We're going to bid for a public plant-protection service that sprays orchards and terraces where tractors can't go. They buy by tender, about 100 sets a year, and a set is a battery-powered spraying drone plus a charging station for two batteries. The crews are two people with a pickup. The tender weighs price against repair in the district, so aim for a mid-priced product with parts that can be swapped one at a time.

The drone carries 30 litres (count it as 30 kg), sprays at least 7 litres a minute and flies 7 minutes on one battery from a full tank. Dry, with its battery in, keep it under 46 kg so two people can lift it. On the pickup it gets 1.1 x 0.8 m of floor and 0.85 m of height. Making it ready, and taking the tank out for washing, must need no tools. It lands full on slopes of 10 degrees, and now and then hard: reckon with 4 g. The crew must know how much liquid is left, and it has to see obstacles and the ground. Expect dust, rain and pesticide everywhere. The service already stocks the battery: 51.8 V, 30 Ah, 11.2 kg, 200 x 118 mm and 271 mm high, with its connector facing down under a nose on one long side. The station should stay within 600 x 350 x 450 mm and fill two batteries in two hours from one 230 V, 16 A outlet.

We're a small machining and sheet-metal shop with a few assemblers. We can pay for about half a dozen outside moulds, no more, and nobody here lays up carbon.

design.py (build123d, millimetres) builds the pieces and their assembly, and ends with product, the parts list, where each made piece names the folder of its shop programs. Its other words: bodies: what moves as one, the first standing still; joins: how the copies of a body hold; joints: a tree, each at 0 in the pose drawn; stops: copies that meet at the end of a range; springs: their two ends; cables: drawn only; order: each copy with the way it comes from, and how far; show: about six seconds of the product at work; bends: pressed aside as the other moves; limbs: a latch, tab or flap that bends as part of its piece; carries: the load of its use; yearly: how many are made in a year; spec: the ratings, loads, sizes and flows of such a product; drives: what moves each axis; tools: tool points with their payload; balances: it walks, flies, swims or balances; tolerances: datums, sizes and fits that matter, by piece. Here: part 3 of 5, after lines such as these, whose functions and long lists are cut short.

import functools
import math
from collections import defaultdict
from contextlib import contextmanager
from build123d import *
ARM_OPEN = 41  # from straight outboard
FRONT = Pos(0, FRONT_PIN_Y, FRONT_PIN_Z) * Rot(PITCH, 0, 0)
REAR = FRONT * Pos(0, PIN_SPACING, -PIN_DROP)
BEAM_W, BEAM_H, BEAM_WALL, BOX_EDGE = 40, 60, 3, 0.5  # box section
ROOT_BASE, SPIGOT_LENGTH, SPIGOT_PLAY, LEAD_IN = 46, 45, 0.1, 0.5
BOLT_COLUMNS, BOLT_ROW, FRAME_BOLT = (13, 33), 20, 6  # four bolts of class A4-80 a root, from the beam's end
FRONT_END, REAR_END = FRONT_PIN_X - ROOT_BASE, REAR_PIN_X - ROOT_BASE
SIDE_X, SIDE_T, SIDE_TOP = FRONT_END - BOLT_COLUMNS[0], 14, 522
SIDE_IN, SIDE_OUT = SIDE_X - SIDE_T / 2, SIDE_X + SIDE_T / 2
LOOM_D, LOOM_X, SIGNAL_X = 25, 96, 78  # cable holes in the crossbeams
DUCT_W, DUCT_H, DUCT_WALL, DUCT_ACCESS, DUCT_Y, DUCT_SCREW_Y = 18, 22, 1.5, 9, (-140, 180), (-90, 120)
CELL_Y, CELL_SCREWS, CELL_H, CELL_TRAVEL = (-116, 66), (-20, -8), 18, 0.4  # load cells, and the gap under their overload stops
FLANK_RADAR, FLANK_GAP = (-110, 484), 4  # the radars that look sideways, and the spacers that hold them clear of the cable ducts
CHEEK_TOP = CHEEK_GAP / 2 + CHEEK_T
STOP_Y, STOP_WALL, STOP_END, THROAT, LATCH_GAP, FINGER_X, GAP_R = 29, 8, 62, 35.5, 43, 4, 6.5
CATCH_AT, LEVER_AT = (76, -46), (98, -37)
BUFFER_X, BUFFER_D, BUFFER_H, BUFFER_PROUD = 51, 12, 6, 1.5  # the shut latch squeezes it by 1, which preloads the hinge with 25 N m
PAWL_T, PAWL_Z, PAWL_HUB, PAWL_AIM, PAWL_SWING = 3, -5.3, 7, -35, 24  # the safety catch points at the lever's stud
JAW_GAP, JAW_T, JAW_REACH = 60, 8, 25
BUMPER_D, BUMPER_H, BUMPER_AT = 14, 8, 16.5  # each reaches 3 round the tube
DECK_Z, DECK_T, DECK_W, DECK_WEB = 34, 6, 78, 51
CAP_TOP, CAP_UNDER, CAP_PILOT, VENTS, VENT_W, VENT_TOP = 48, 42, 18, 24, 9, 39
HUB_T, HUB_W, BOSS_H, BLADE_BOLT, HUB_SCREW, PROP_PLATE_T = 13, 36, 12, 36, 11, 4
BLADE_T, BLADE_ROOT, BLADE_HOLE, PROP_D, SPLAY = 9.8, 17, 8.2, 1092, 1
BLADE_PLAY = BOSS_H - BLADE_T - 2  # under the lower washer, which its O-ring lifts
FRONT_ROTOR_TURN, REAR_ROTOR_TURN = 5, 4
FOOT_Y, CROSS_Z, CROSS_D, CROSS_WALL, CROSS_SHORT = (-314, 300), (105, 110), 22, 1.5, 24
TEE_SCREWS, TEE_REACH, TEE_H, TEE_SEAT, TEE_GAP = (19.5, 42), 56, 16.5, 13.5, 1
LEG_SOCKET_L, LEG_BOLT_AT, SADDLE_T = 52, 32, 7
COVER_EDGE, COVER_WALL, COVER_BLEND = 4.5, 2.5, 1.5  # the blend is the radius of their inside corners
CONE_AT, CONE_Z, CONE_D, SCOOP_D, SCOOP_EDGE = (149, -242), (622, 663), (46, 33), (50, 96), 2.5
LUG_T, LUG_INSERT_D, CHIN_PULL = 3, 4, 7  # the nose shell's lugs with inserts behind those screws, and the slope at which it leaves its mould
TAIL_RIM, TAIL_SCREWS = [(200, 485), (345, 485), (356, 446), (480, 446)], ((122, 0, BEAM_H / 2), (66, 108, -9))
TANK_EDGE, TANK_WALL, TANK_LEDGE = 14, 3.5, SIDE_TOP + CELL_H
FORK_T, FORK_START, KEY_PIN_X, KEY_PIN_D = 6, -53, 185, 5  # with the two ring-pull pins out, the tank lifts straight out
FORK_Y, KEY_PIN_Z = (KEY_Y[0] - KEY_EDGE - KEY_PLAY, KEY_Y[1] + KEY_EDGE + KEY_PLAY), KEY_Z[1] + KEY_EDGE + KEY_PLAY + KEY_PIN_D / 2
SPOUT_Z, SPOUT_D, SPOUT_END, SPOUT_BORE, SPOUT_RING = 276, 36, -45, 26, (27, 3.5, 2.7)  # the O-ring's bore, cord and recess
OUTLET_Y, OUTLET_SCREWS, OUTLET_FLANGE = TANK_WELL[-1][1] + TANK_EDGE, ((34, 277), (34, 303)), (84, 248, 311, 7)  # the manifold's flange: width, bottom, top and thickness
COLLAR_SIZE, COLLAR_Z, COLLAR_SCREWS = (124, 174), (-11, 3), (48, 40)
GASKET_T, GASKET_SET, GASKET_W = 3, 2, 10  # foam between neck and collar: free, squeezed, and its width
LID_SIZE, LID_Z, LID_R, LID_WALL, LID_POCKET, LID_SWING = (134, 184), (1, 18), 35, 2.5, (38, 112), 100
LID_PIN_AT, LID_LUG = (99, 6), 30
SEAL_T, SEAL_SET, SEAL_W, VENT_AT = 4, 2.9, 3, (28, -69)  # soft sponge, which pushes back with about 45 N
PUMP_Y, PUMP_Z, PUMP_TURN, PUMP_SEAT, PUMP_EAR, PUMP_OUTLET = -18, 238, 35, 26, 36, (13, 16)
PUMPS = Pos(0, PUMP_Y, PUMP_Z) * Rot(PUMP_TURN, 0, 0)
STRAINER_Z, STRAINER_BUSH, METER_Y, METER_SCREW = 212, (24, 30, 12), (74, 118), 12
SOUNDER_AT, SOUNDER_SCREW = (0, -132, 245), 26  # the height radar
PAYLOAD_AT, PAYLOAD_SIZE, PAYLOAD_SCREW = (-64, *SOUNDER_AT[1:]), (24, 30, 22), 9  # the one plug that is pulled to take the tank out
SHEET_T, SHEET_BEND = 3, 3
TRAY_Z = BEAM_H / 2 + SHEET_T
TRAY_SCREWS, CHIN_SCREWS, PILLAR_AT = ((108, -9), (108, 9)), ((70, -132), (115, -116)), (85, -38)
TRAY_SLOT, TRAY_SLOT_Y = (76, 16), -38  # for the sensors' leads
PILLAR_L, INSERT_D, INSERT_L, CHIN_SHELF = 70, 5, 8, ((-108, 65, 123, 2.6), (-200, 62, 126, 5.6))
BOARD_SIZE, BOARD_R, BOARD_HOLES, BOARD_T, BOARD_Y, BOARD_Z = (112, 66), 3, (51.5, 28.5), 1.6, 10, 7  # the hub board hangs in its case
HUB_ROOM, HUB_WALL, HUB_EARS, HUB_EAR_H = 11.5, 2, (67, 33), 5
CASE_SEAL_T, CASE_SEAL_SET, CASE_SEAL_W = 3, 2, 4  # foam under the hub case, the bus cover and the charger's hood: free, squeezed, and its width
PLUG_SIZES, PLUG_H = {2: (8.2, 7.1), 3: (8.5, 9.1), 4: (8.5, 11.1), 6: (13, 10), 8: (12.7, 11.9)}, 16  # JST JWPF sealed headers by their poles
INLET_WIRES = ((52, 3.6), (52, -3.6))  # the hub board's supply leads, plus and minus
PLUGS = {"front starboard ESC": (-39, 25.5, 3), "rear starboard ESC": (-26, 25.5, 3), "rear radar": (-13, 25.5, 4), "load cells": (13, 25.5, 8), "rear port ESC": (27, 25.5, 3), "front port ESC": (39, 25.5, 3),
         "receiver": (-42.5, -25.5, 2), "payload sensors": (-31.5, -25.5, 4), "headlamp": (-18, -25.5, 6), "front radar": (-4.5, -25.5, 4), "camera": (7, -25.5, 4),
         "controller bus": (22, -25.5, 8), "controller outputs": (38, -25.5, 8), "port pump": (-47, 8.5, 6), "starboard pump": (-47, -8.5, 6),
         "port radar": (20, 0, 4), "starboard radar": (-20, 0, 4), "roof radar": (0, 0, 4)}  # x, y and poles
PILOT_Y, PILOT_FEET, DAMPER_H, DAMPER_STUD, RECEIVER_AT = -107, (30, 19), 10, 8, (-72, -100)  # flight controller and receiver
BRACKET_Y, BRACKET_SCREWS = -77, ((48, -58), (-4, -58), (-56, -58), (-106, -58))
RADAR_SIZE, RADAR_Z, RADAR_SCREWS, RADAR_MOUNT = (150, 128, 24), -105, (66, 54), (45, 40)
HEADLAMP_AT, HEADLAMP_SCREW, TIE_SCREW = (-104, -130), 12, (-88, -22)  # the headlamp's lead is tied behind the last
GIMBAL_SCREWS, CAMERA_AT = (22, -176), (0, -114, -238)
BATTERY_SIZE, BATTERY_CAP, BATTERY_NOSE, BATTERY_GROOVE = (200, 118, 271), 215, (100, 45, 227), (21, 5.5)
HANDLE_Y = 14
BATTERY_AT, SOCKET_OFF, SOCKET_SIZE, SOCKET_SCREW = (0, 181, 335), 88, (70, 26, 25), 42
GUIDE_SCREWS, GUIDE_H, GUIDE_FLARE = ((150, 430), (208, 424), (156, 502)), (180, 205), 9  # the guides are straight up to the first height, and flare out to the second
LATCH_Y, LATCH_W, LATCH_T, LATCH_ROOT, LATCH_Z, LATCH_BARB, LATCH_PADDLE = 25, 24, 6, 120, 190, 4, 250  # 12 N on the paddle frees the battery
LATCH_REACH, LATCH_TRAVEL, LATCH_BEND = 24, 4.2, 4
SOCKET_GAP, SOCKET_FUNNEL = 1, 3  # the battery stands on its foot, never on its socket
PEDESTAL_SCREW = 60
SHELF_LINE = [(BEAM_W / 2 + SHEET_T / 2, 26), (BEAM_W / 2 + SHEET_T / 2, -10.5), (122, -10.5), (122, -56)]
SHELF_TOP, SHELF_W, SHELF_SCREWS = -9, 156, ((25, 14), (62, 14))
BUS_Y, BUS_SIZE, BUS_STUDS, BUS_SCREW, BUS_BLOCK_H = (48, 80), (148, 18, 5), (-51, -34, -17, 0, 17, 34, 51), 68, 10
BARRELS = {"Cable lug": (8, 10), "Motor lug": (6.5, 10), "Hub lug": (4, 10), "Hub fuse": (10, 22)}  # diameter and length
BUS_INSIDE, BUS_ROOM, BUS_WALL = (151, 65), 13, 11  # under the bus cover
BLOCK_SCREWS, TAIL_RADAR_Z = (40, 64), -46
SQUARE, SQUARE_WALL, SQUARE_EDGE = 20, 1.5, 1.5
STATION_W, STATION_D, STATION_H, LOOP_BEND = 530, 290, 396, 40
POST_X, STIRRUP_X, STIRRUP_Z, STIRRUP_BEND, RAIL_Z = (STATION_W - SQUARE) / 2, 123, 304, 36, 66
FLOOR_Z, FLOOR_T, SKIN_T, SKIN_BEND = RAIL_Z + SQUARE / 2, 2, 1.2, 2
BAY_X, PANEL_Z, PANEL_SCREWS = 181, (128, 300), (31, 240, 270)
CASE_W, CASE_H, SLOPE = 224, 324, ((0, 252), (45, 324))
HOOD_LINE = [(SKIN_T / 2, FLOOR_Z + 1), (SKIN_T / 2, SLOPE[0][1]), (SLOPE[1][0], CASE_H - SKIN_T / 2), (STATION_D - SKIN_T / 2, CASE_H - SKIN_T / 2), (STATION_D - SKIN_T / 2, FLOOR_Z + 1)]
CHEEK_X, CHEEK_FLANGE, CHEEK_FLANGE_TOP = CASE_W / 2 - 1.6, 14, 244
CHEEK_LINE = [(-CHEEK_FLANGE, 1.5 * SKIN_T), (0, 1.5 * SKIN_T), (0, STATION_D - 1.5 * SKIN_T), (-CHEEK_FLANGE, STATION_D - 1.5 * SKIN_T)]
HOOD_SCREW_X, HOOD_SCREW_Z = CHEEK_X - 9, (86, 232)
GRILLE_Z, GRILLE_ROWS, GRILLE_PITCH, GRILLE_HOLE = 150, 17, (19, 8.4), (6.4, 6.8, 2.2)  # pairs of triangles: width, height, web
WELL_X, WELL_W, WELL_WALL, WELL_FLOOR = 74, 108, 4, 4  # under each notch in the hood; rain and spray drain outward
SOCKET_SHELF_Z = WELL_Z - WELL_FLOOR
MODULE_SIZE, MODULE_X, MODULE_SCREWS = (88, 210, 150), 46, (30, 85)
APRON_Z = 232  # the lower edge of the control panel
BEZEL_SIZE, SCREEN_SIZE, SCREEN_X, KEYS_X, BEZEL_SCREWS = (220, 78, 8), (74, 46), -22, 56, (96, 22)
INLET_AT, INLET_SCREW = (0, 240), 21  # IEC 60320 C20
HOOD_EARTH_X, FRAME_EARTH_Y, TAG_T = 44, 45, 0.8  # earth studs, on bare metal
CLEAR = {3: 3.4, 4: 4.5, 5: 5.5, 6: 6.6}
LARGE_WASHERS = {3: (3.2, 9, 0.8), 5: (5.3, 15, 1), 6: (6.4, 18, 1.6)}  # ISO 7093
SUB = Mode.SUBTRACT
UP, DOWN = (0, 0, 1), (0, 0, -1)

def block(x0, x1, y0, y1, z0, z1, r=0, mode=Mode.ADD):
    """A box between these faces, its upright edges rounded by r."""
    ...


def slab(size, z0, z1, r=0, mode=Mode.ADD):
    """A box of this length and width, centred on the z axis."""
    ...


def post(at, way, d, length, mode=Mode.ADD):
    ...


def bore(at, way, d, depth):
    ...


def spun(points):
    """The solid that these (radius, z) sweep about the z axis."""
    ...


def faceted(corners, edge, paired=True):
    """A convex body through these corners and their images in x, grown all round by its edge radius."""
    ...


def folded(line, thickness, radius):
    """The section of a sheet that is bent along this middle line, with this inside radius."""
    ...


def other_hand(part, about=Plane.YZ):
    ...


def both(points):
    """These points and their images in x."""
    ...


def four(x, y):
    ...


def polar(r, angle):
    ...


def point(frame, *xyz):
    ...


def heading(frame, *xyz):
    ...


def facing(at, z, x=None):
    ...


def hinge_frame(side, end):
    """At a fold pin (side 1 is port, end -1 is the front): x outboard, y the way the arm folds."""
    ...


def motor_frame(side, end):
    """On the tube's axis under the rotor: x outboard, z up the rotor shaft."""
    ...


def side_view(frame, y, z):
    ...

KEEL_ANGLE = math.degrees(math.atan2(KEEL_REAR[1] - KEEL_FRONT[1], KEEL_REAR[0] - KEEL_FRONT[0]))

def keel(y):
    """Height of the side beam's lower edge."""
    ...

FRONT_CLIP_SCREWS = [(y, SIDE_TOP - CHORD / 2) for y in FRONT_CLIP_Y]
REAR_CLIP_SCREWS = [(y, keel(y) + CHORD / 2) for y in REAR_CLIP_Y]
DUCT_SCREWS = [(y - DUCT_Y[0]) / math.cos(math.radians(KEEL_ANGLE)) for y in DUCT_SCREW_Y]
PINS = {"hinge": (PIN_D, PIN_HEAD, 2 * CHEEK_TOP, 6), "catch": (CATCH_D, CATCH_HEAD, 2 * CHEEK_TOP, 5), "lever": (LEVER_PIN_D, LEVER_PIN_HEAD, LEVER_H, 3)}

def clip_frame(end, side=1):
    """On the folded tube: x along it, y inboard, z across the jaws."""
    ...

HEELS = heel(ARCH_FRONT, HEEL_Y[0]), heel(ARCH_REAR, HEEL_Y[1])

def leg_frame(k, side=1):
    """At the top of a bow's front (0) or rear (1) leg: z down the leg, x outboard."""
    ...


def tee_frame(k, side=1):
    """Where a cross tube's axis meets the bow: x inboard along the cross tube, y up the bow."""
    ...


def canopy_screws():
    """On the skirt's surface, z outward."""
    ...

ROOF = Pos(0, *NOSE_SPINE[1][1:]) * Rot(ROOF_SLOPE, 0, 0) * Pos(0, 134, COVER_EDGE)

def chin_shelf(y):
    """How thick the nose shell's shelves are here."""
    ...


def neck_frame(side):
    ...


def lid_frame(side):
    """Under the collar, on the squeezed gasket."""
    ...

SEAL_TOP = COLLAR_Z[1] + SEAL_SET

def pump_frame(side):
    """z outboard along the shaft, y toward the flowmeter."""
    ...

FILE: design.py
def make_hub_board():
    with BuildPart() as board:
        with BuildSketch():
            RectangleRounded(*BOARD_SIZE, BOARD_R)
            with Locations(*four(*BOARD_HOLES)):
                Circle(1.6, mode=SUB)
            with Locations(*INLET_WIRES):
                Circle(1.5, mode=SUB)
        extrude(amount=BOARD_T)
    return board.part


def foam_frame(inside, r):
    """A gasket round an opening of this size."""
    with BuildPart() as gasket:
        with BuildSketch():
            RectangleRounded(inside[0] + 2 * CASE_SEAL_W, inside[1] + 2 * CASE_SEAL_W, r + CASE_SEAL_W)
            RectangleRounded(*inside, r, mode=SUB)
        extrude(amount=CASE_SEAL_T)
    return gasket.part


def hood(inside, r, ceiling):
    """A cover that stands on such a gasket, its flange as wide as the foam."""
    with BuildPart() as cover:
        for wall, top in ((CASE_SEAL_W, CASE_SEAL_SET + 3), (HUB_WALL, ceiling + HUB_WALL)):
            slab((inside[0] + 2 * wall, inside[1] + 2 * wall), CASE_SEAL_SET, top, r + wall)
        slab(inside, 0, ceiling, r, SUB)
    return cover.part


HUB_INSIDE = (BOARD_SIZE[0] + 1, BOARD_SIZE[1] + 1)


def make_hub_case():
    """Shuts the board in against the tray. The headers and the supply leads stand through its top, sealed in with silicone.."""
    board, ceiling = BOARD_Z + BOARD_T, BOARD_Z + BOARD_T + HUB_ROOM
    with BuildPart() as case:
        add(hood(HUB_INSIDE, BOARD_R, ceiling))
        for x, y in four(*HUB_EARS):
            post((x, y, 0), UP, 9, HUB_EAR_H)
            block(math.copysign(HUB_INSIDE[0] / 2 + 1, x), x, y - math.copysign(4.5, y), y + math.copysign(1, y), CASE_SEAL_SET, HUB_EAR_H)
            bore((x, y, 0), UP, CLEAR[3], HUB_EAR_H)
        for x, y in four(*BOARD_HOLES):
            post((x, y, board), UP, 7, HUB_ROOM)
            bore((x, y, board), UP, 2.3, HUB_ROOM - 1)
        for x, y, poles in PLUGS.values():
            with Locations((x, y, 0)):
                slab([size + 1 for size in PLUG_SIZES[poles]], ceiling, ceiling + HUB_WALL, mode=SUB)
        for x, y in INLET_WIRES:
            bore((x, y, ceiling), UP, 4, HUB_WALL)
    return case.part


def make_hub_gasket():
    return foam_frame(HUB_INSIDE, BOARD_R)


def make_flight_controller():
    x, y = PILOT_FEET
    with BuildPart() as unit:
        slab((2 * x + 12, 2 * y + 12), 0, 3, 5)
        slab((2 * x - 12, 2 * y + 12), 3, 20, 3)
        with Locations(*[(u, 0, 0) for u in range(-18, 19, 6)]):
            slab((2, 40), 20, 23)
        for u, v in four(x, y):
            bore((u, v, 0), UP, CLEAR[3], 3)
    return unit.part


def make_damper():
    with BuildPart() as damper:
        post((0, 0, 0), UP, 10, DAMPER_H)
        post((0, 0, -DAMPER_STUD), UP, 3, DAMPER_H + 2 * DAMPER_STUD)
    return damper.part


def make_pillar():
    with BuildPart() as pillar:
        with BuildSketch():
            RegularPolygon(3.5, 6, major_radius=False)
        extrude(amount=PILLAR_L)
        post((0, 0, 0), DOWN, 4, INSERT_L)
        bore((0, 0, PILLAR_L), DOWN, 4, INSERT_L)
    return pillar.part


def make_insert():
    return ring(4, INSERT_D, INSERT_L, top=0)


def make_lug_insert():
    return ring(3, LUG_INSERT_D, LUG_T, top=0)


def make_receiver():
    with BuildPart() as receiver:
        slab((32, 46), 0, 14, 3)
        for x in (-10, 10):
            post((x, 16, 14), UP, 7, 32)  # its two stub antennas
    return receiver.part


def make_antenna():
    with BuildPart() as antenna:
        post((0, 0, -30), UP, 24, 30)
        post((0, 0, -38), UP, 8, 8)
    return antenna.part


# ======== Battery and power distribution


def make_battery():
    (length, width, high), (nose_w, nose_l, nose_z), (groove_w, groove_d) = BATTERY_SIZE, BATTERY_NOSE, BATTERY_GROOVE
    with BuildPart() as battery:
        slab((length, width), BATTERY_CAP, high - 2, 12)
        chamfer(battery.edges().group_by(Axis.Z)[-1], 7)
        slab((length, width - 6), 0, BATTERY_CAP, 10)
        slab((length + 3, width + 3), BATTERY_CAP + 6, BATTERY_CAP + 24, 13)
        with Locations(*[(x, 0, 0) for x in range(-72, 73, 24)]):
            slab((12, width - 34), high - 2, high - 1)
        add(faceted([(x, y, z) for x, y in ((nose_w / 2 - 6, 40), (nose_w / 2 - 6, width / 2 + nose_l - 18), (nose_w / 2 - 16, width / 2 + nose_l - 6)) for z in (nose_z + 6, high - 22)]
                    + [(nose_w / 2 - 12, 40, high - 10), (nose_w / 2 - 16, width / 2 + nose_l - 22, high - 10)], 6))
        for s in (1, -1):
            block(s * (length / 2 - groove_d), s * length, -groove_w / 2, groove_w / 2, 0, BATTERY_CAP, mode=SUB)
            block(s * (length / 2 - LATCH_BARB - 0.5), s * length, LATCH_Y - LATCH_W / 2 - 1, LATCH_Y + LATCH_W / 2 + 1, LATCH_Z, LATCH_Z + 15, mode=SUB)
            with Locations((s * 72, -34, high - 3.5)):
                slab((30, 26), 0, 3, 2, SUB)  # the charge gauge and its button
                post((s * 6, 0, 0), UP, 11, 1.5)
                block(-s * 10, -s * 7, -9, 9, 0, 0.6)
            for y in (-46, 46):
                bore((s * 91, y, high), DOWN, 8, 9)  # the cap's screws
            block(s * 52, s * 72, HANDLE_Y - 14, HANDLE_Y + 14, high - 3, high + 1, 3)
            for y in (-34, 34):
                block(s * (length / 2 - 1.5), s * length, y - 6, y + 6, 0, BATTERY_CAP - 30, mode=SUB)
        block(-30.2, 30.2, SOCKET_OFF - 6.2, SOCKET_OFF + 6.2, nose_z, nose_z + 15, mode=SUB)
        ConvexPolyhedron([(x, y + SOCKET_OFF, z) for out, z in ((SOCKET_FUNNEL, nose_z), (0, nose_z + 4)) for x, y in four(30.2 + out, 6.2 + out)], mode=SUB)
    return battery.part


def make_battery_handle():
    with BuildPart() as handle:
        extrude(Plane.XZ * folded([(-64, 0), (-50, 20), (50, 20), (64, 0)], 4, 10), amount=11, both=True)
        block(-80, 80, -20, 20, -10, 2, mode=SUB)
    return handle.part


def make_battery_socket():
    w, d, h = SOCKET_SIZE
    with BuildPart() as socket:
        slab((w, d), 0, h, 3)
        slab((2 * SOCKET_SCREW + 12, 14), 0, 4, 5)
        with BuildSketch(*[Plane.YZ.offset(x) for x in range(-28, 29, 8)]):
            Polygon((-6, h), (6, h), (6, h + 11), (3, h + 15), (-3, h + 15), (-6, h + 11), align=None)
        extrude(amount=1, both=True)
        for x, y in four(8, 3):
            post((x, y, h), UP, 1.6, 10)
        for s in (1, -1):
            bore((s * SOCKET_SCREW, 0, 0), UP, CLEAR[4], 4)
    return socket.part


SOCKET_AT = (0, BATTERY_AT[1] + SOCKET_OFF, BATTERY_AT[2] + BATTERY_NOSE[2] - SOCKET_GAP - SOCKET_SIZE[2])


def make_socket_pedestal():
    _, y, top = SOCKET_AT
    with BuildPart() as pedestal:
        block(-49, 49, y - 14, y + 14, 460, top, 4)
        block(-34, 34, y - 11, y + 20, 484, top - 6, mode=SUB)
        block(-28, 28, y - 10, y + 20, top - 6, top, mode=SUB)  # for the two main leads
        with Locations(REAR):
            block(-70, 70, -30, 30, 0, BEAM_H / 2, mode=SUB)
            slab((2 * PEDESTAL_SCREW + 14, 30), BEAM_H / 2, BEAM_H / 2 + 5, 5)
            for s in (1, -1):
                bore((s * PEDESTAL_SCREW, 0, BEAM_H / 2), UP, CLEAR[3], 5)
        for s in (1, -1):
            bore((s * SOCKET_SCREW, y, top), DOWN, 3.4, 14)
    return pedestal.part


@functools.cache
def battery_guide():
    """A flared wall and a pointed rail for the battery's groove, with a shelf at their foot."""
    (_, y, z), end = BATTERY_AT, BATTERY_SIZE[0] / 2 + 0.5
    (low, top), face = [z + h for h in GUIDE_H], end - BATTERY_GROOVE[1]
    with BuildPart() as guide:
        block(end, end + 5, y - 40, y + 40, z - 8, z + LATCH_ROOT, 2)
        with BuildSketch(Plane.XZ.offset(40 - y)):
            Polygon((end, z + LATCH_ROOT), (end + 5, z + LATCH_ROOT), (end + 5, low - 1), (end + GUIDE_FLARE + 3, top), (end + GUIDE_FLARE, top), (end, low), align=None)
        extrude(amount=-50)
        block(end - 36, end + 5, y - 40, y + 40, z - 8, z, 2)
        block(face, end, y - 10, y + 10, z, low)
        ConvexPolyhedron([(x, y + s * half, h) for s in (1, -1) for x, half, h in ((face, 10, low), (end + 1, 10, low), (end - 1, 1, top - 6), (end + GUIDE_FLARE + 1, 1, top))])
        for u, v in GUIDE_SCREWS:
            post((end + 2, u, v), (1, 0, 0), 14, SIDE_IN - end - 2)
            bore((SIDE_IN, u, v), (-1, 0, 0), 3.4, 14)
        for u, v in GUIDE_SCREWS[:2]:
            with BuildSketch(Plane.XZ.offset(-u)):
                Polygon((end + 3, v), (end + 3, z), (SIDE_IN - 16, v - 14), (SIDE_IN - 16, v), align=None)
            extrude(amount=2, both=True)
    return guide.part


def make_port_battery_guide():
    """A leaf beside its rail snaps into the battery; one thumb pushes its paddle outboard, up to a stop, while the other hand lifts."""
    (_, y, z), face = BATTERY_AT, BATTERY_SIZE[0] / 2 + 0.5
    root, catch, top = z + LATCH_ROOT, z + LATCH_Z + 0.5, z + LATCH_PADDLE
    back, paddle, stop = face + LATCH_T, face + LATCH_REACH, face + LATCH_REACH + LATCH_TRAVEL
    with BuildPart() as guide:
        add(battery_guide())
        with BuildSketch(Plane.XZ.offset(-y - LATCH_Y)):
            Polygon((face, root - 20), (face + 5, root - 20), (back, root - 5), (back, catch + 12), (paddle, catch + 36), (paddle, top), (paddle - 4, top), (paddle - 4, catch + 39), (face, catch + 13),
                    (face - LATCH_BARB - 0.5, catch + 1), (face - LATCH_BARB - 0.5, catch), (face, catch), align=None)
        extrude(amount=LATCH_W / 2, both=True)
        block(back - 1, paddle, y + LATCH_Y - 3, y + LATCH_Y + 3, catch - 22, catch - 14)  # this spur meets the stop
        block(face + 4, stop + 6, y, y + 10, catch - 26, catch - 12)
        block(stop, stop + 6, y, y + LATCH_Y + 6, catch - 26, catch - 12)
    return guide.part


def make_starboard_battery_guide():
    return other_hand(battery_guide())


def make_power_shelf():
    """A flange at its rear holds the radar upright."""
    with BuildPart() as shelf:
        extrude(Plane.YZ * folded(SHELF_LINE, SHEET_T, SHEET_BEND), amount=SHELF_W / 2, both=True)
        for x, z in both(SHELF_SCREWS):
            bore((x, BEAM_W / 2, z), (0, 1, 0), CLEAR[3], SHEET_T)
        for x, y in both([BLOCK_SCREWS, TAIL_SCREWS[1][:2]]):
            bore((x, y, SHELF_TOP), DOWN, 3, SHEET_T)
        for s in (1, -1):
            block(s * 40, s * SHELF_W, SHELF_LINE[-1][0] - 7, 130, SHELF_TOP, -60, mode=SUB)
            bore((s * SOUNDER_SCREW, SHELF_LINE[-1][0] - SHEET_T / 2, TAIL_RADAR_Z), (0, 1, 0), CLEAR[4], SHEET_T)
    return shelf.part


def make_bus_block():
    """Insulates the two bus bars from the shelf, with a wall between them from end to end."""
    middle = BLOCK_SCREWS[1]
    with BuildPart() as base:
        with Locations((0, middle, 0)):
            slab([size + 2 * CASE_SEAL_W for size in BUS_INSIDE], 0, BUS_BLOCK_H, 2 + CASE_SEAL_W)
            slab((BUS_INSIDE[0] - 1, BUS_WALL), BUS_BLOCK_H, BUS_BLOCK_H + BUS_ROOM)
        for y in BUS_Y:
            block(BUS_STUDS[0] - 5, BUS_STUDS[-1] + 5, y - 5, y + 5, 3, BUS_BLOCK_H, 4, SUB)
        for s in (1, -1):
            for y, top in ((BUS_Y[0], BUS_BLOCK_H), (BUS_Y[1], BUS_BLOCK_H), (middle, BUS_BLOCK_H + BUS_ROOM)):
                bore((s * BUS_SCREW, y, top), DOWN, 2.3, 9)
        for x, y in both([BLOCK_SCREWS]):
            bore((x, y, 0), UP, CLEAR[3], 4)
            bore((x, y, 4), UP, 7, BUS_BLOCK_H + BUS_ROOM)
    return base.part


def terminal(x, bar):
    """What is screwed to this stud, and where its barrel stands: the battery's leads, the speed controllers', or the hub's."""
    name = ("Hub fuse", "Hub lug")[bar] if x == 0 else "Cable lug" if abs(x) == BUS_STUDS[4] else "Motor lug"
    return name, BUS_Y[bar] + (5.5 + BARRELS[name][0] / 2) * (1 if bar else -1)


def make_bus_cover():
    """The leads are threaded through it, and their sleeved barrels sealed in with silicone."""
    with BuildPart() as cover:
        add(hood(BUS_INSIDE, 2, BUS_ROOM))
        for name, x, y in [(name, x, y) for x in BUS_STUDS for name, y in (terminal(x, 0), terminal(x, 1))]:
            bore((x, y - BLOCK_SCREWS[1], BUS_ROOM), UP, BARRELS[name][0] + 0.6, HUB_WALL)
        for s in (1, -1):
            bore((s * BUS_SCREW, 0, BUS_ROOM), UP, CLEAR[3], HUB_WALL)
    return cover.part


def make_bus_gasket():
    return foam_frame(BUS_INSIDE, 2)


def make_bus_bar():
    with BuildPart() as bar:
        with BuildSketch():
            RectangleRounded(*BUS_SIZE[:2], 3)
            with Locations(*[(x, 0) for x in BUS_STUDS]):
                Circle(2.5, mode=SUB)
            with Locations(*both([(BUS_SCREW, 0)])):
                Circle(CLEAR[3] / 2, mode=SUB)
        extrude(amount=BUS_SIZE[2])
    return bar.part


def stud_terminal(d, length):
    """A right-angle terminal: its barrel stands beside the screw."""
    with BuildPart() as lug:
        block(-5, 5, -5, 13, 0, 1.5, 3)
        post((0, 5.5 + d / 2, 1.5), UP, d, length)
        bore((0, 0, 0), UP, 5.3, 1.5)
    return lug.part


# ======== Charging station


def square_tube():
    with BuildSketch() as section:
        RectangleRounded(SQUARE, SQUARE, SQUARE_EDGE)
        Rectangle(SQUARE - 2 * SQUARE_WALL, SQUARE - 2 * SQUARE_WALL, mode=SUB)
    return section.sketch


def bent_square(line, radius):
    with BuildPart() as tube:
        with BuildLine() as path:
            FilletPolyline(*line, radius=radius)
        sweep(Plane(line[0], x_dir=(0, 1, 0), z_dir=Vector(line[1]) - Vector(line[0])) * square_tube(), path=path.wire())
    return tube.part

LOOP = [(x, 0, z) for x, z in ((STATION_D / 2 + 0.5, SQUARE / 2), (STATION_D - SQUARE / 2, SQUARE / 2), (STATION_D - SQUARE / 2, STATION_H - SQUARE / 2), (SQUARE / 2, STATION_H - SQUARE / 2),
                               (SQUARE / 2, SQUARE / 2), (STATION_D / 2 - 0.5, SQUARE / 2))]
POST_IN = POST_X - SQUARE / 2
STIRRUP = [(x, 0, z) for x, z in ((-POST_IN, STIRRUP_Z), (-STIRRUP_X, STIRRUP_Z), (-STIRRUP_X, SQUARE / 2), (STIRRUP_X, SQUARE / 2), (STIRRUP_X, STIRRUP_Z), (POST_IN, STIRRUP_Z))]
MIDDLE_RAIL, END_RAIL = 2 * STIRRUP_X - SQUARE, POST_IN - STIRRUP_X - SQUARE / 2


def make_station_loop():
    """The gap between its two ends is welded shut with the frame."""
    return bent_square(LOOP, LOOP_BEND)


def make_station_stirrup():
    return bent_square(STIRRUP, STIRRUP_BEND)


def rail(length):
    with BuildPart() as tube:
        extrude(Plane.YZ * square_tube(), amount=length / 2, both=True)
    return tube.part


def make_middle_rail():
    return rail(MIDDLE_RAIL)


def make_end_rail():
    return rail(END_RAIL)


MODULE_HOLES = [(s * MODULE_X + x, y) for s in (1, -1) for x, y in ((MODULE_SCREWS[0], MODULE_SCREWS[1]), (-MODULE_SCREWS[0], -MODULE_SCREWS[1]))]


def make_station_floor():
    with BuildPart() as floor:
        with BuildSketch():
            Rectangle(2 * POST_IN - 4, STATION_D - 2 * SQUARE)
            with Locations(*both([(BAY_X, 0)])):
                RectangleRounded(70, 150, 15, mode=SUB)
            with Locations(*both([(MODULE_X, 0)])):
                RectangleRounded(60, 130, 15, mode=SUB)
            with Locations(*MODULE_HOLES):
                Circle(CLEAR[4] / 2, mode=SUB)
        extrude(amount=FLOOR_T)
    return floor.part


PANEL_HOLES = [(BAY_X + s * PANEL_SCREWS[0], z) for s in (1, -1) for z in PANEL_SCREWS[1:]]


def make_bay_panel():
    with BuildPart() as panel:
        with BuildSketch() as outline:
            with Locations((STIRRUP_X + 2, PANEL_Z[0])):
                Rectangle(POST_X - STIRRUP_X - 4, PANEL_Z[1] - PANEL_Z[0], align=Align.MIN)
            fillet(outline.vertices().group_by(Axis.Y)[-1].sort_by(Axis.X)[0], STIRRUP_BEND - 3)
            with Locations(*PANEL_HOLES):
                Circle(2, mode=SUB)
            with Locations(*[(x, z) for x in (BAY_X, BAY_X - 41) for z in PANEL_SCREWS[1:]]):
                Circle(2, mode=SUB)  # for the guides of other batteries
        extrude(amount=SKIN_T)
    return panel.part


def make_bay_guide():
    """z runs from the panel to the battery, and y up. Two ramps centre the battery lengthwise, then the rib's point finds its groove."""
    deep = (STATION_D - BATTERY_SIZE[0]) / 2 - SQUARE - SKIN_T - 1
    rise = (PANEL_SCREWS[2] - PANEL_SCREWS[1]) / 2
    with BuildPart() as guide:
        slab((2 * PANEL_SCREWS[0] + 14, 2 * rise + 14), 0, 3, 5)
        for x, y in four(PANEL_SCREWS[0], rise):
            post((x, y, 0), UP, 10, deep)
            bore((x, y, 0), UP, 2.8, 14)
        half, crest = BATTERY_GROOVE[0] / 2 - 0.7, deep + BATTERY_GROOVE[1]
        ConvexPolyhedron(both([(half, -rise - 6, 0), (half, -rise - 6, deep), (half, 4 - rise, crest), (half, 10, crest), (half, 10, 0), (1, 30, 0), (1, 30, crest - 2)]))
        block(-6.5, 6.5, -rise, 10, 0, deep - 3, 2, SUB)
        with BuildSketch(Plane.YZ.offset(19), Plane.YZ.offset(-19)):
            Polygon((0, 0), (50, 0), (50, deep - GUIDE_FLARE), (28, deep), (18, deep), align=None)
        extrude(amount=1.5, both=True)
    return guide.part


NOSE_NOTCH = (STATION_D / 2 - WELL_W / 2, STATION_D / 2 + WELL_W / 2)
SLOPE_ANGLE = math.degrees(math.atan2(HOOD_LINE[2][1] - HOOD_LINE[1][1], HOOD_LINE[2][0] - HOOD_LINE[1][0]))
DESK = Pos(0, (HOOD_LINE[1][0] + HOOD_LINE[2][0]) / 2, (HOOD_LINE[1][1] + HOOD_LINE[2][1]) / 2) * Rot(SLOPE_ANGLE, 0, 0) * Pos(0, 0, SKIN_T / 2)  # the outside of the hood's slope


def make_right_cheek():
    """A side of the charger, at x = 0, with a flange at each end."""
    with BuildPart() as cheek:
        extrude(Plane.XY.offset(FLOOR_Z) * folded(CHEEK_LINE, SKIN_T, SKIN_BEND), amount=CHEEK_FLANGE_TOP - FLOOR_Z, dir=UP)
        with BuildSketch(Plane.YZ):
            top, low, near, far = CASE_H - SKIN_T - 0.5, SOCKET_SHELF_Z, NOSE_NOTCH[0] - WELL_WALL - 0.3, NOSE_NOTCH[1] + WELL_WALL + 0.3
            Polygon((6, CHEEK_FLANGE_TOP), (STATION_D - 6, CHEEK_FLANGE_TOP), (STATION_D - 6, top), (far, top), (far, low), (near, low), (near, top),
                    (SLOPE[1][0] + 2, top), (6, SLOPE[0][1] + 6), align=None)
        extrude(amount=SKIN_T / 2, both=True)
        for z in HOOD_SCREW_Z:
            bore((HOOD_SCREW_X - CHEEK_X, 0, z), (0, 1, 0), 2.3, STATION_D)
    return cheek.part


def make_left_cheek():
    return other_hand(make_right_cheek())


def make_socket_shelf():
    x = BAY_X - SOCKET_OFF
    with BuildPart() as shelf:
        with BuildSketch():
            Rectangle(2 * CHEEK_X - SKIN_T, WELL_W + 2 * WELL_WALL + 4)
            with Locations(*both([(x - 2, 0)])):
                RectangleRounded(18, 50, 5, mode=SUB)
            RectangleRounded(110, 70, 10, mode=SUB)
            with Locations(*four(x, SOCKET_SCREW), (0, FRAME_EARTH_Y)):
                Circle(CLEAR[4] / 2, mode=SUB)
        extrude(amount=FLOOR_T)
    return shelf.part


def well_walls(end):
    """Three sides of a notch in the hood, from the charger's middle."""
    with BuildSketch() as walls:
        for out, mode in ((WELL_WALL, Mode.ADD), (0, SUB)):
            with Locations((WELL_X - out, 0)):
                RectangleRounded(80, WELL_W + 2 * out, 5 + out, align=(Align.MIN, Align.CENTER), mode=mode)
        Rectangle(2 * end, 2 * WELL_W, mode=Mode.INTERSECT)
    return walls.sketch


WELL_H = CASE_H - SKIN_T - CASE_SEAL_SET - SOCKET_SHELF_Z


def make_socket_well():
    """Shuts the charger off from an empty bay. The socket is bedded in silicone over the hole for its leads, and the floor's lip overhangs the cheek."""
    x = BAY_X - SOCKET_OFF
    with BuildPart() as well:
        extrude(well_walls(CASE_W / 2), amount=WELL_H)
        block(WELL_X - 1, CASE_W / 2 + 3, -WELL_W / 2 - 1, WELL_W / 2 + 1, 0, WELL_FLOOR, 3)
        block(x - 10, x + 6, -25, 25, 0, WELL_FLOOR, 5, SUB)
        for s in (1, -1):
            bore((x, s * SOCKET_SCREW, 0), UP, CLEAR[4], WELL_FLOOR)
    return well.part


def make_well_gasket():
    with BuildPart() as gasket:
        extrude(well_walls(CASE_W / 2), amount=CASE_SEAL_T)
    return gasket.part


def grille():
    """The middle of each pair of triangles, in an octagon."""
    rows = range(-(GRILLE_ROWS // 2), GRILLE_ROWS // 2 + 1)
    return [(k * GRILLE_PITCH[0] / 2, GRILLE_Z + row * GRILLE_PITCH[1]) for row in rows for k in range(-10, 11) if (k + row) % 2 == 0 and abs(k) + abs(row) <= 14]


def make_charger_hood():
    w, h, web = GRILLE_HOLE
    with BuildPart() as hood:
        extrude(Plane.YZ * folded(HOOD_LINE, SKIN_T, SKIN_BEND), amount=CASE_W / 2, both=True)
        with BuildSketch(Plane.XZ.offset(-STATION_D)):
            with Locations((0, GRILLE_Z - 10)):
                with GridLocations(14, 56, 13, 2):
                    SlotOverall(48, 5, rotation=90)  # the cooling air leaves here
            with Locations(INLET_AT):
                RectangleRounded(32.4, 24.4, 2)
            with Locations(*both([(INLET_SCREW, INLET_AT[1])])):
                Circle(1.15)
            with Locations((HOOD_EARTH_X, INLET_AT[1])):
                Circle(CLEAR[4] / 2)
        extrude(amount=3, mode=SUB)
        for s in (1, -1):
            block(s * WELL_X, s * 130, *NOSE_NOTCH, CASE_H - 5, CASE_H, 5, SUB)
            for z in HOOD_SCREW_Z:
                bore((s * HOOD_SCREW_X, STATION_D, z), (0, -1, 0), 3.2, 3)
            bore((s * HOOD_SCREW_X, 0, HOOD_SCREW_Z[0]), (0, 1, 0), 3.2, 3)
        with Locations(DESK):
            block(SCREEN_X - 20, KEYS_X + 8, -10, 10, -3, 1, 4, SUB)  # for the leads of screen and keys
            for x, y in four(*BEZEL_SCREWS):
                bore((x, y, 0), DOWN, 2.6, 3)
        holes = [Face(Wire.make_polygon([(x + s * web / 2, -1, z - h / 2), (x + s * (web / 2 + w), -1, z), (x + s * web / 2, -1, z + h / 2)])) for x, z in grille() for s in (1, -1)]
        extrude(holes, amount=4, dir=(0, 1, 0), mode=SUB, clean=False)
    return hood.part


def make_bezel():
    with BuildPart() as bezel:
        slab(BEZEL_SIZE[:2], 0, BEZEL_SIZE[2], 5)
        chamfer(bezel.edges().group_by(Axis.Z)[-1], 1.5)
        with BuildSketch(Plane(DESK.inverse() * Plane.YZ.location)):
            knee, lip = SLOPE[0][1], 4 - BEZEL_SIZE[1] / 2
            Polygon((-2, APRON_Z), (-0.1, APRON_Z), (-0.1, knee + 0.5), side_view(DESK, lip, 0.1), side_view(DESK, lip, 3), (-2, knee + 2), align=None)
        extrude(amount=BEZEL_SIZE[0] / 2, both=True)
        slab((BEZEL_SIZE[0] - 14, BEZEL_SIZE[1] - 14), BEZEL_SIZE[2] - 0.6, BEZEL_SIZE[2], 3, SUB)
        with Locations((SCREEN_X, 0, 0)):
            slab(SCREEN_SIZE, 0, BEZEL_SIZE[2], mode=SUB)
            slab((SCREEN_SIZE[0] + 8.4, SCREEN_SIZE[1] + 8.4), 0, 3, mode=SUB)
        with Locations((KEYS_X, 0, 0)):
            slab((46.4, 42.4), 0, 3, mode=SUB)
            for x, y in KEYS:
                bore((x, y, 0), UP, 9.6, BEZEL_SIZE[2])
        for x, y in four(*BEZEL_SCREWS):
            bore((x, y, 0), UP, 1.7, 6.2)
    return bezel.part


KEYS = [(15, 0), (-15, 0), (0, 13), (0, -13)]


def make_screen():
    with BuildPart() as screen:
        slab((SCREEN_SIZE[0] + 8, SCREEN_SIZE[1] + 8), 0.2, 3)
        slab((SCREEN_SIZE[0] - 0.4, SCREEN_SIZE[1] - 0.4), 3, BEZEL_SIZE[2] - 0.8)
    return screen.part


def make_keypad():
    with BuildPart() as keypad:
        slab((46, 42), 0.2, 3)
        for x, y in KEYS:
            post((x, y, 3), UP, 9, BEZEL_SIZE[2] - 2)
    return keypad.part


def make_power_module():
    w, d, h = MODULE_SIZE
    with BuildPart() as module:
        slab((w, d), 0, h, 2)
        for z in (h / 4, 3 * h / 4):
            with Locations(facing((0, -d / 2, z), (0, 1, 0))):
                add(spun([(14, 0), (34, 0), (34, 6), (14, 6)]), mode=SUB)  # its two fans
        for s in (1, -1):
            bore((s * MODULE_SCREWS[0], s * MODULE_SCREWS[1], 0), UP, 4, 9)
    return module.part


def make_mains_inlet():
    with BuildPart() as inlet:
        slab((2 * INLET_SCREW + 10, 30), 0, 3, 5)
        slab((32, 24), -22, 0, 2)
        slab((28.5, 21), -16, 3, 3, SUB)
        for x, y in ((-6.5, -4), (6.5, -4), (0, 4)):
            block(x - 2.5, x + 2.5, y - 1, y + 1, -16, -3)
        for s in (1, -1):
            bore((s * INLET_SCREW, 0, 0), UP, 3.2, 3)
    return inlet.part


def make_earth_tag():
    with BuildPart() as tag:
        block(-4, 12, -4, 4, 0, TAG_T, 3.5)
        post((7, 0, 2), (1, 0, 0), 4, 9)
        bore((0, 0, 0), UP, 4.3, TAG_T)
    return tag.part


# ======== Standard parts


def socket_head(m, length, outline, across, deep):
    with BuildPart() as screw:
        add(spun([(0, -length), (0.39 * m, -length), (m / 2, 0.12 * m - length), (m / 2, 0), *outline, (0, outline[-1][1])]))
        with BuildSketch(Plane.XY.offset(outline[-1][1])):
            RegularPolygon(across / 2, 6, major_radius=False)
        extrude(amount=-deep, mode=SUB)
    return screw.part


def cap_screw(m, length):
    """ISO 4762"""
    r, across = {3: (2.75, 2.5), 4: (3.5, 3), 5: (4.25, 4), 6: (5, 5)}[m]
    return socket_head(m, length, [(r, 0), (r, 0.9 * m), (0.9 * r, m)], across, 0.55 * m)


def button_screw(m, length):
    """ISO 7380"""
    r, across = {3: (2.85, 2), 4: (3.8, 2.5), 5: (4.75, 3), 6: (5.25, 4)}[m]
    return socket_head(m, length, [(r, 0), (r, 0.08 * m), (0.8 * r, 0.35 * m), (0.48 * r, 0.55 * m)], across, 0.33 * m)


def tapping_screw(d, length):
    with BuildPart() as screw:
        add(spun([(0, -length), (0.1 * d, -length), (d / 2, 0.8 * d - length), (d / 2, 0), (0.95 * d, 0), (0.95 * d, 0.48 * d), (0.62 * d, 0.83 * d), (0, 0.83 * d)]))
        with Locations(Rot(0, 0, 0), Rot(0, 0, 90)):
            slab((0.9 * d, 0.2 * d), 0.4 * d, d, mode=SUB)
    return screw.part


def lock_nut(m):
    """ISO 10511"""
    across, body, high = {3: (5.5, 2.4, 4), 4: (7, 3.2, 5), 5: (8, 4.7, 6.2), 6: (10, 5.2, 7)}[m]
    with BuildPart() as nut:
        with BuildSketch():
            RegularPolygon(across / 2, 6, major_radius=False)
        extrude(amount=body)
        add(spun([(0, body), (0.47 * across, body), (0.4 * across, high), (0, high)]))
        bore((0, 0, 0), UP, m, high)
    return nut.part


def ring(inside, outside, high, top=None):
    with BuildPart() as part:
        with BuildSketch(Plane.XY.offset(0 if top is None else top - high)):
            Circle(outside / 2)
            Circle(inside / 2, mode=SUB)
        extrude(amount=high)
    return part.part


def o_ring(inside, cord):
    with BuildPart() as part:
        Torus((inside + cord) / 2, cord / 2)
    return part.part


def make_bumper():
    with BuildPart() as bumper:
        add(spun([(0, 0), (BUMPER_D / 2, 0), (0.42 * BUMPER_D, -BUMPER_H), (0, -BUMPER_H)]))
    return bumper.part


def dowel(d, length):
    """ISO 2338"""
    with BuildPart() as pin:
        add(spun([(0, 0), (0.4 * d, 0), (d / 2, 0.1 * d), (d / 2, length - 0.1 * d), (0.4 * d, length), (0, length)]))
    return pin.part


# ======== Assembly: each call adds a copy, and the step that fits it
# Every screw that goes into metal without a lock nut takes threadlocker, which the joins leave out

PLACES, BODIES, JOINS, STEPS = defaultdict(list), defaultdict(list, frame=[]), [], [[]]
HERE = Location()
SIDES = {1: "port", -1: "starboard"}
CORNERS = {(side, end): f"{'front' if end < 0 else 'rear'} {SIDES[side]}" for end in (-1, 1) for side in SIDES}


def way_in(frame, moves):
    """Straight moves in this frame, from the place outward."""
    return {"path": [list(point(frame, *move) - frame.position) for move in moves]} if moves else {}


def also(name, place, body="frame", **joins):
    """A copy that goes in with the step before."""
    PLACES[name].append(place)
    copy = f"{name}-{len(PLACES[name])}"
    BODIES[body].append(copy)
    JOINS.extend([copy, other, kind] for kind, others in joins.items() for other in ([others] if isinstance(others, str) else others))
    STEPS[-1][-1]["put"].append(copy)
    return copy


def put(name, place, *moves, body="frame", along=None, **joins):
    STEPS[-1].append({"put": [], **way_in(place, moves), **({"along": along} if along else {})})
    return also(name, place, body, **joins)


def screws(name, frame, spots, way=UP, body="frame", back=None, then=()):
    """Screws, nuts or washers that bear at these spots and go in against this way; then is the rest of their way out."""
    length = float(name.split("x")[-1]) if "x" in name.split()[-1] else 12
    STEPS[-1].append({"put": [], **way_in(frame, [Vector(way) * (back or length + 4), *then])})
    return [also(name, frame * facing(spot, way), body) for spot in spots]


@contextmanager
def group(name, frame, *moves):
    """What is built aside, and then fitted as one."""
    STEPS.append([])
    yield
    steps = STEPS.pop()
    STEPS[-1] += [{"group": name, "steps": steps}, {"put": ["@" + name], **way_in(frame, moves)}]


def at_z(spots, z):
    return [(x, y, z) for x, y in spots]


def upright(frame):
    return frame if heading(frame, *UP).Z > 0 else frame * Rot(180, 0, 0)


def fit_pin(kind, head, body="frame"):
    """A headed pin, kept by a screw and a washer."""
    grip, m = PINS[kind][2:]
    pin = put(f"{kind.title()} pin", head, (0, 0, grip + 10), body=body)
    screws(f"Large washer M{m}", head, [(0, 0, -grip)], DOWN, body)
    screws(f"Button screw M{m}x10", head, [(0, 0, -grip - LARGE_WASHERS[m][2])], DOWN, body)
    return pin


def catch_frame(side, end):
    return hinge_frame(side, end) * Rot(0, 0, -ARM_OPEN) * Pos(*CATCH_AT, 0)


def fit_centre_frame():
    put("Front crossbeam", FRONT)
    for side in SIDES:
        put("Side beam", facing((side * SIDE_X, 0, 0), (1, 0, 0), (0, 1, 0)), (0, 0, side * 80))
    put("Rear crossbeam", REAR, (0, 80, 0))
    for side in SIDES:
        under, behind = facing((side * LOOM_X, 0, -BEAM_H / 2), DOWN), facing((side * LOOM_X, BEAM_W / 2, 0), (0, 1, 0))
        for place, beam in ((FRONT * under, "Front"), (REAR * under, "Rear"), (REAR * behind, "Rear")):
            put("Grommet", place, (0, 0, 20), press=f"{beam} crossbeam-1")  # it snaps in
    for side, end in CORNERS:
        root = hinge_frame(side, end) * Rot(0, 0, -ARM_OPEN)
        fork = put("Hinge root", root, (*polar(SPIGOT_LENGTH + 20, ARM_OPEN), 0))
        put("Stop buffer", root * facing((BUFFER_X, BUFFER_PROUD - BUFFER_H - STOP_Y, 0), (0, 1, 0)), (0, 0, 80), glue=fork)
        catch = catch_frame(side, end)
        for s in (1, -1):
            put("Catch roller", catch * facing((0, 0, s * (LATCH_GAP / 2 - 0.1)), (0, 0, -s), (1, 0, 0)), (40, 0, 0))
        put("Safety catch", catch * Pos(0, 0, PAWL_Z), (40, 0, 0), body=f"{CORNERS[side, end]} catch")
        put("Catch spring", catch, (0, -40, 0))
        fit_pin("catch", upright(catch) * Pos(0, 0, CHEEK_TOP))
    for side in SIDES:
        duct = Pos(side * SIDE_X, DUCT_Y[0], keel(DUCT_Y[0])) * Rot(KEEL_ANGLE, 0, 0) * Rot(0, 0, 90) * Pos(0, 0, -DUCT_H / 2)
        put("Cable duct", duct, (0, 0, -40))
        screws("Button screw M4x8", duct, [(along, 0, DUCT_H / 2 - DUCT_WALL) for along in DUCT_SCREWS], DOWN, back=32)
        for y in CELL_Y:
            cell = Pos(side * SIDE_X, y, SIDE_TOP)
            put("Load cell", cell, (0, 0, 30))
            screws("Cap screw M4x20", cell, [(0, y, 12) for y in CELL_SCREWS])
        put(f"{SIDES[side].title()} battery guide", HERE, (-side * 20, 0, 0), (0, 0, 220))
        screws("Tapping screw 4.2x25", HERE, [(side * SIDE_OUT, y, z) for y, z in GUIDE_SCREWS], (side, 0, 0))
        flank = facing((side * (SIDE_OUT + FLANK_GAP), *FLANK_RADAR), (-side, 0, 0), UP)
        screws("Radar spacer", flank, both([(SOUNDER_SCREW, 0, FLANK_GAP)]), DOWN)
        put("Rear radar", flank, (0, 0, -40))  # the same radar as at the rear looks out to each side
        screws("Button screw M4x25", flank, both([(SOUNDER_SCREW, 0, FLANK_GAP + SIDE_T)]))


def fit_landing_gear():
    for side, hand in SIDES.items():
        with group(f"{hand} bow", FRONT, (0, 0, -120)):
            bow = put(f"{hand.title()} bow", HERE)
            for (x, _, z), y in zip(HEELS, FOOT_Y):
                put("Foot sleeve", facing((side * x, y, z), (0, 1, 0)), along=bow, press=bow)  # stretched on
            for k, end in enumerate(("front", "rear")):
                leg = leg_frame(k, side)
                put(f"{hand.title()} {end} leg socket", HERE, point(leg, 0, 0, -LEG_SOCKET_L - 10) - leg.position)
                screws("Cap screw M5x45", leg, [(18, 0, LEG_BOLT_AT)], (1, 0, 0))
                screws("Lock nut M5", leg, [(-18, 0, LEG_BOLT_AT)], (-1, 0, 0))
    for beam, half, out in ((FRONT, FRONT_END, -1), (REAR, REAR_END, 1)):
        bolts = [p for column in BOLT_COLUMNS for p in four(half - column, BOLT_ROW)]
        through = [(x, z) for x, z in bolts if abs(x) != SIDE_X]
        face = BEAM_W / 2 + SADDLE_T
        screws("Limiter", beam, [(x, out * face, z) for x, z in bolts], (0, out, 0))
        screws("Cap screw M6x60", beam, [(x, out * (face + 1), z) for x, z in bolts], (0, out, 0))
        screws("Lock nut M6", beam, [(x, -out * BEAM_W / 2, z) for x, z in through], (0, -out, 0), back=16)
    for k, end in enumerate(("Front", "Rear")):
        middle = Pos(-tee_frame(k).position.X, 0, 0) * tee_frame(k)
        put(f"{end} cross tube", middle, (0, 0, 60))
        for side, hand in SIDES.items():
            tee = tee_frame(k, side)
            put("Upper tee", tee, (0, 0, 40), clamp=f"{hand.title()} bow-1")
            put("Lower tee", tee * Rot(180, 0, 0), (0, 0, 40), clamp=f"{hand.title()} bow-1")
            screws("Tapping screw 4.2x32", tee, [(x, 0, TEE_SEAT) for x in TEE_SCREWS])


TAIL_RADAR = REAR * facing((0, SHELF_LINE[-1][0] + SHEET_T / 2, TAIL_RADAR_Z), (0, -1, 0), (1, 0, 0))  # its face looks aft


def fit_power():
    put("Socket pedestal", HERE, (0, 0, 60))
    screws("Cap screw M3x10", REAR, both([(PEDESTAL_SCREW, 0, BEAM_H / 2 + 5)]))
    put("Battery socket", Pos(SOCKET_AT), (0, 0, 40))
    screws("Tapping screw 4.2x13", Pos(SOCKET_AT), both([(SOCKET_SCREW, 0, 4)]))
    with group("power shelf", REAR, (0, 60, 0)):
        put("Power shelf", REAR)
        put("Rear radar", TAIL_RADAR, (0, 0, -40))
        screws("Button screw M4x10", TAIL_RADAR, both([(SOUNDER_SCREW, 0, SHEET_T)]))
    screws("Button screw M3x8", REAR, [(x, BEAM_W / 2 + SHEET_T, z) for x, z in both(SHELF_SCREWS)], (0, 1, 0))
    shelf = REAR * Pos(0, 0, SHELF_TOP)
    put("Bus block", shelf, (0, 0, 60))
    screws("Button screw M3x8", shelf, at_z(both([BLOCK_SCREWS]), 4), back=20)
    for k, (y, turn) in enumerate(zip(BUS_Y, (180, 0))):
        bar = shelf * Pos(0, y, BUS_BLOCK_H)
        put("Bus bar", bar, (0, 0, 40))
        screws("Tapping screw 2.9x13", bar, both([(BUS_SCREW, 0, BUS_SIZE[2])]))
        for x in BUS_STUDS:
            put(terminal(x, k)[0], bar * Pos(x, 0, BUS_SIZE[2]) * Rot(0, 0, turn), (0, 0, 40))
        screws("Button screw M5x8", bar, [(x, 0, BUS_SIZE[2] + 1.5) for x in BUS_STUDS], back=24)
    cover = shelf * Pos(0, BLOCK_SCREWS[1], BUS_BLOCK_H)
    put("Bus gasket", cover, (0, 0, 40), glue="Bus block-1")  # self-adhesive
    put("Bus cover", cover, (0, 0, 40))
    screws("Tapping screw 2.9x9.5", cover, both([(BUS_SCREW, 0, BUS_ROOM + HUB_WALL)]))
    put("Rear cover", HERE, point(REAR, 0, 0, 160) - REAR.position)
    for x, y, z in TAIL_SCREWS:
        screws("Button screw M3x8", REAR, both([(x, y, z + 3)]), back=100)


def fit_lids():
    for side, hand in SIDES.items():
        neck, body = lid_frame(side), f"{hand} lid"
        put("Neck gasket", neck * Pos(0, 0, -(GASKET_T + GASKET_SET) / 2), (0, 0, 30))
        collar = put("Lid collar", neck, (0, 0, 40))
        screws("Button screw M3x16", neck, at_z(four(*COLLAR_SCREWS), COLLAR_Z[1]))
        for s in (1, -1):
            nuts = [(s * COLLAR_SCREWS[0], y, -TANK_WALL) for y in (COLLAR_SCREWS[1], -COLLAR_SCREWS[1])]
            screws("Lock nut M3", neck_frame(side), nuts, DOWN, back=12, then=[(-s * 25, 0, 0), (0, 0, 60)])
        with group(body, neck, (0, 0, 40)):
            lid = put("Lid", neck, body=body)
            put("Lid seal", neck * Pos(0, 0, SEAL_TOP - SEAL_T), (0, 0, -30), body=body, glue=lid)
            put("Vent valve", neck * Pos(*VENT_AT, LID_Z[1] - LID_WALL), (0, 0, -30), body=body, snap=lid)
        put("Lid pin", neck * facing((-25 * side, *LID_PIN_AT), (side, 0, 0)), (0, 0, 60), glue=collar)


def fit_pumps():
    for x, z in both(OUTLET_SCREWS):
        put("Tank insert", facing((x, OUTLET_Y, z), (0, 1, 0)), (0, 0, 40), press="Tank-1")  # melted in
    with group("manifold", HERE, (0, 50, 0), (0, 0, -150)):
        put("Manifold", HERE)
        put("Spout O-ring", facing((0, SPOUT_END + SPOUT_RING[2] / 2, SPOUT_Z), (0, -1, 0)), (0, 0, 40))
        put("Strainer bush", Pos(0, PUMP_Y, STRAINER_Z), (0, 0, -30), glue="Manifold-1")
        put("Strainer", Pos(0, PUMP_Y, STRAINER_Z), (0, 0, -70))
        put("Height radar", Pos(SOUNDER_AT), (0, 0, -40))
        screws("Button screw M4x12", Pos(SOUNDER_AT), both([(SOUNDER_SCREW, 0, 5)]))
        put("Payload socket", Pos(PAYLOAD_AT), (0, 0, -40))
        screws("Button screw M3x10", Pos(PAYLOAD_AT), [(0, s * PAYLOAD_SCREW, 5) for s in (1, -1)])
    for name, lift in (("Large washer M5", 0), ("Cap screw M5x16", LARGE_WASHERS[5][2])):
        screws(name, HERE, [(x, OUTLET_Y + OUTLET_FLANGE[3] + lift, z) for x, z in both(OUTLET_SCREWS)], (0, 1, 0))
    for side, hand in SIDES.items():
        pump = pump_frame(side)
        put("Pump O-ring", pump * Pos(0, 0, -0.8), (0, 0, 40))
        put(f"{hand.title()} pump", pump, (0, 0, 40))
        also(f"{hand.title()} impeller", pump, f"{hand} impeller")
        screws("Tapping screw 4.2x13", pump, [(0, s * PUMP_EAR, 4) for s in (1, -1)])
    put("Flowmeter", PUMPS, (0, 0, 12), (140, 0, 0))
    screws("Cap screw M4x10", PUMPS, both([(METER_SCREW, sum(METER_Y) / 2, 0)]), DOWN)


def fit_tank():
    with group("tank", HERE, (0, 0, 420)):
        put("Tank", HERE, rests=[f"Load cell-{k}" for k in range(1, 5)])
        fit_lids()
        fit_pumps()
    for side, hand in SIDES.items():
        put("Tank pin", facing((side * KEY_PIN_X, FORK_Y[1] + FORK_T, KEY_PIN_Z), (0, 1, 0), (side, 0, 0)), (0, 0, 70), snap=f"{hand.title()} front clip-1")


def fit_clips():
    for (side, end), corner in CORNERS.items():
        with group(f"{corner} clip", HERE, (side * 80, 0, 0)):
            clip = put(f"{SIDES[side].title()} {corner.split()[0]} clip", HERE)
            for s in (1, -1):
                put("Bumper", clip_frame(end, side) * facing((0, -BUMPER_AT, s * JAW_GAP / 2), (0, 0, s)), (0, 0, -20), glue=clip)
        screws("Cap screw M4x16", HERE, [(side * (SIDE_OUT + 6), y, z) for y, z in (FRONT_CLIP_SCREWS if end < 0 else REAR_CLIP_SCREWS)], (side, 0, 0))


def on_bracket(x, z):
    """On the radar bracket's face: z forward, y up."""
    return FRONT * facing((x, BRACKET_Y, z), (0, -1, 0), (1, 0, 0))


HUB = FRONT * Pos(0, BOARD_Y, TRAY_Z)


def fit_nose():
    top = FRONT * Pos(0, 0, TRAY_Z)
    with group("avionics", FRONT, (0, 0, 8), (0, -220, 0)):
        tray = put("Avionics tray", FRONT * Pos(0, 0, BEAM_H / 2))
        put("Radar bracket", FRONT, (0, 0, -40))
        screws("Button screw M3x6", top, at_z(BRACKET_SCREWS, 0))
        put("Slot grommet", top * Pos(0, TRAY_SLOT_Y, 0), (0, 0, 20), snap=tray)
        put("Hub gasket", HUB, (0, 0, 20), glue=tray)  # self-adhesive
        with group("hub", HUB, (0, 0, 40)):
            put("Hub case", HUB)
            put("Hub board", HUB * Pos(0, 0, BOARD_Z), (0, 0, -40))
            screws("Tapping screw 2.9x9.5", HUB, at_z(four(*BOARD_HOLES), BOARD_Z), DOWN)
        screws("Button screw M3x8", HUB, at_z(four(*HUB_EARS), HUB_EAR_H))
        pilot = top * Pos(0, PILOT_Y, DAMPER_H)
        screws("Damper", pilot, at_z(four(*PILOT_FEET), -DAMPER_H), back=20)
        put("Flight controller", pilot, (0, 0, 40))
        screws("Lock nut M3", pilot, at_z(four(*PILOT_FEET), 3))
        put("Receiver", top * Pos(*RECEIVER_AT, 0), (0, 0, 40), glue=tray)  # on foam tape
        radar = on_bracket(0, RADAR_Z)
        put("Front radar", radar, (0, 0, 60))
        screws("Button screw M4x10", radar, at_z(four(*RADAR_MOUNT), -SHEET_T), DOWN)
        screws("Button screw M3x6", radar, at_z(four(*RADAR_SCREWS), RADAR_SIZE[2]))
        screws("Button screw M3x8", on_bracket(*TIE_SCREW), [(0, 0, 0)])
        lamp = on_bracket(*HEADLAMP_AT)
        case = put("Headlamp", lamp, (0, 0, 40))
        put("Headlamp lens", lamp, (0, 0, 20), glue=case)
        screws("Button screw M3x8", lamp, [(0, s * HEADLAMP_SCREW, -SHEET_T) for s in (1, -1)], DOWN)
        gimbal = put("Gimbal", FRONT * Pos(CAMERA_AT), (0, -80, 0))
        also("Camera", FRONT * Pos(CAMERA_AT), "camera")
        screws("Button screw M3x8", on_bracket(0, GIMBAL_SCREWS[1]), both([(GIMBAL_SCREWS[0], 0, -SHEET_T)]), DOWN)
        put("Camera guard", FRONT * Pos(CAMERA_AT), (0, 0, -80), glue=gimbal)
    screws("Button screw M3x8", top, at_z(both(TRAY_SCREWS), 0))
    for side in SIDES:
        put("Grommet", top * Pos(side * SIGNAL_X, 0, 0), (0, 0, 20), press="Front crossbeam-1")  # it snaps in
    with group("nose shell", FRONT, (0, -160, 0)):
        shell = put("Nose shell", HERE)
        for screw in canopy_screws():
            put("Lug insert", screw * Pos(0, 0, -COVER_WALL - 0.1), (0, 0, 12), press=shell)  # melted in
    screws("Button screw M3x12", top, at_z(both(CHIN_SCREWS), 0))
    for (x, y), (dx, dy) in zip(both(CHIN_SCREWS), both([(-19, -18), (25, 0)])):
        screws("Lock nut M3", top, [(x, y, -SHEET_T - chin_shelf(y - 2))], DOWN, back=8, then=[(dx, dy, 0), (0, 0, 140)])
    with group("canopy", HERE, (0, 0, 120)):
        canopy = put("Canopy", HERE)
        put("Rear radar", ROOF * Rot(180, 0, 0), (0, 0, -40))  # the same radar again, looking up
        screws("Button screw M4x10", ROOF * Rot(180, 0, 0), both([(SOUNDER_SCREW, 0, COVER_WALL)]))
        for x, y in both([CONE_AT]):
            put("Antenna", Pos(x, y, CONE_Z[1] - COVER_WALL), (0, 0, -100), glue=canopy)
        for at in at_z(both([PILLAR_AT]), PILLAR_L):
            put("Insert", top * facing(at, DOWN), (0, 0, 90), press=canopy)  # melted in
            put("Pillar", top * facing(at, DOWN), (0, 0, 90))
    screws("Button screw M4x8", top, at_z(both([PILLAR_AT]), -SHEET_T), DOWN)
    for screw in canopy_screws():
        screws("Button screw M3x6", screw, [(0, 0, 0)])


def rotor_frame(side, end):
    """On the motor's foot, turned as the propeller lies."""
    return motor_frame(side, end) * Pos(0, 0, DECK_Z) * Rot(0, 0, side * (FRONT_ROTOR_TURN if end < 0 else -REAR_ROTOR_TURN))


def blade_frame(side, end, s):
    return rotor_frame(side, end) * Pos(0, s * BLADE_BOLT, CAP_TOP + HUB_T + (BOSS_H + BLADE_PLAY) / 2) * Rot(0, 0, 180 - s * SPLAY)
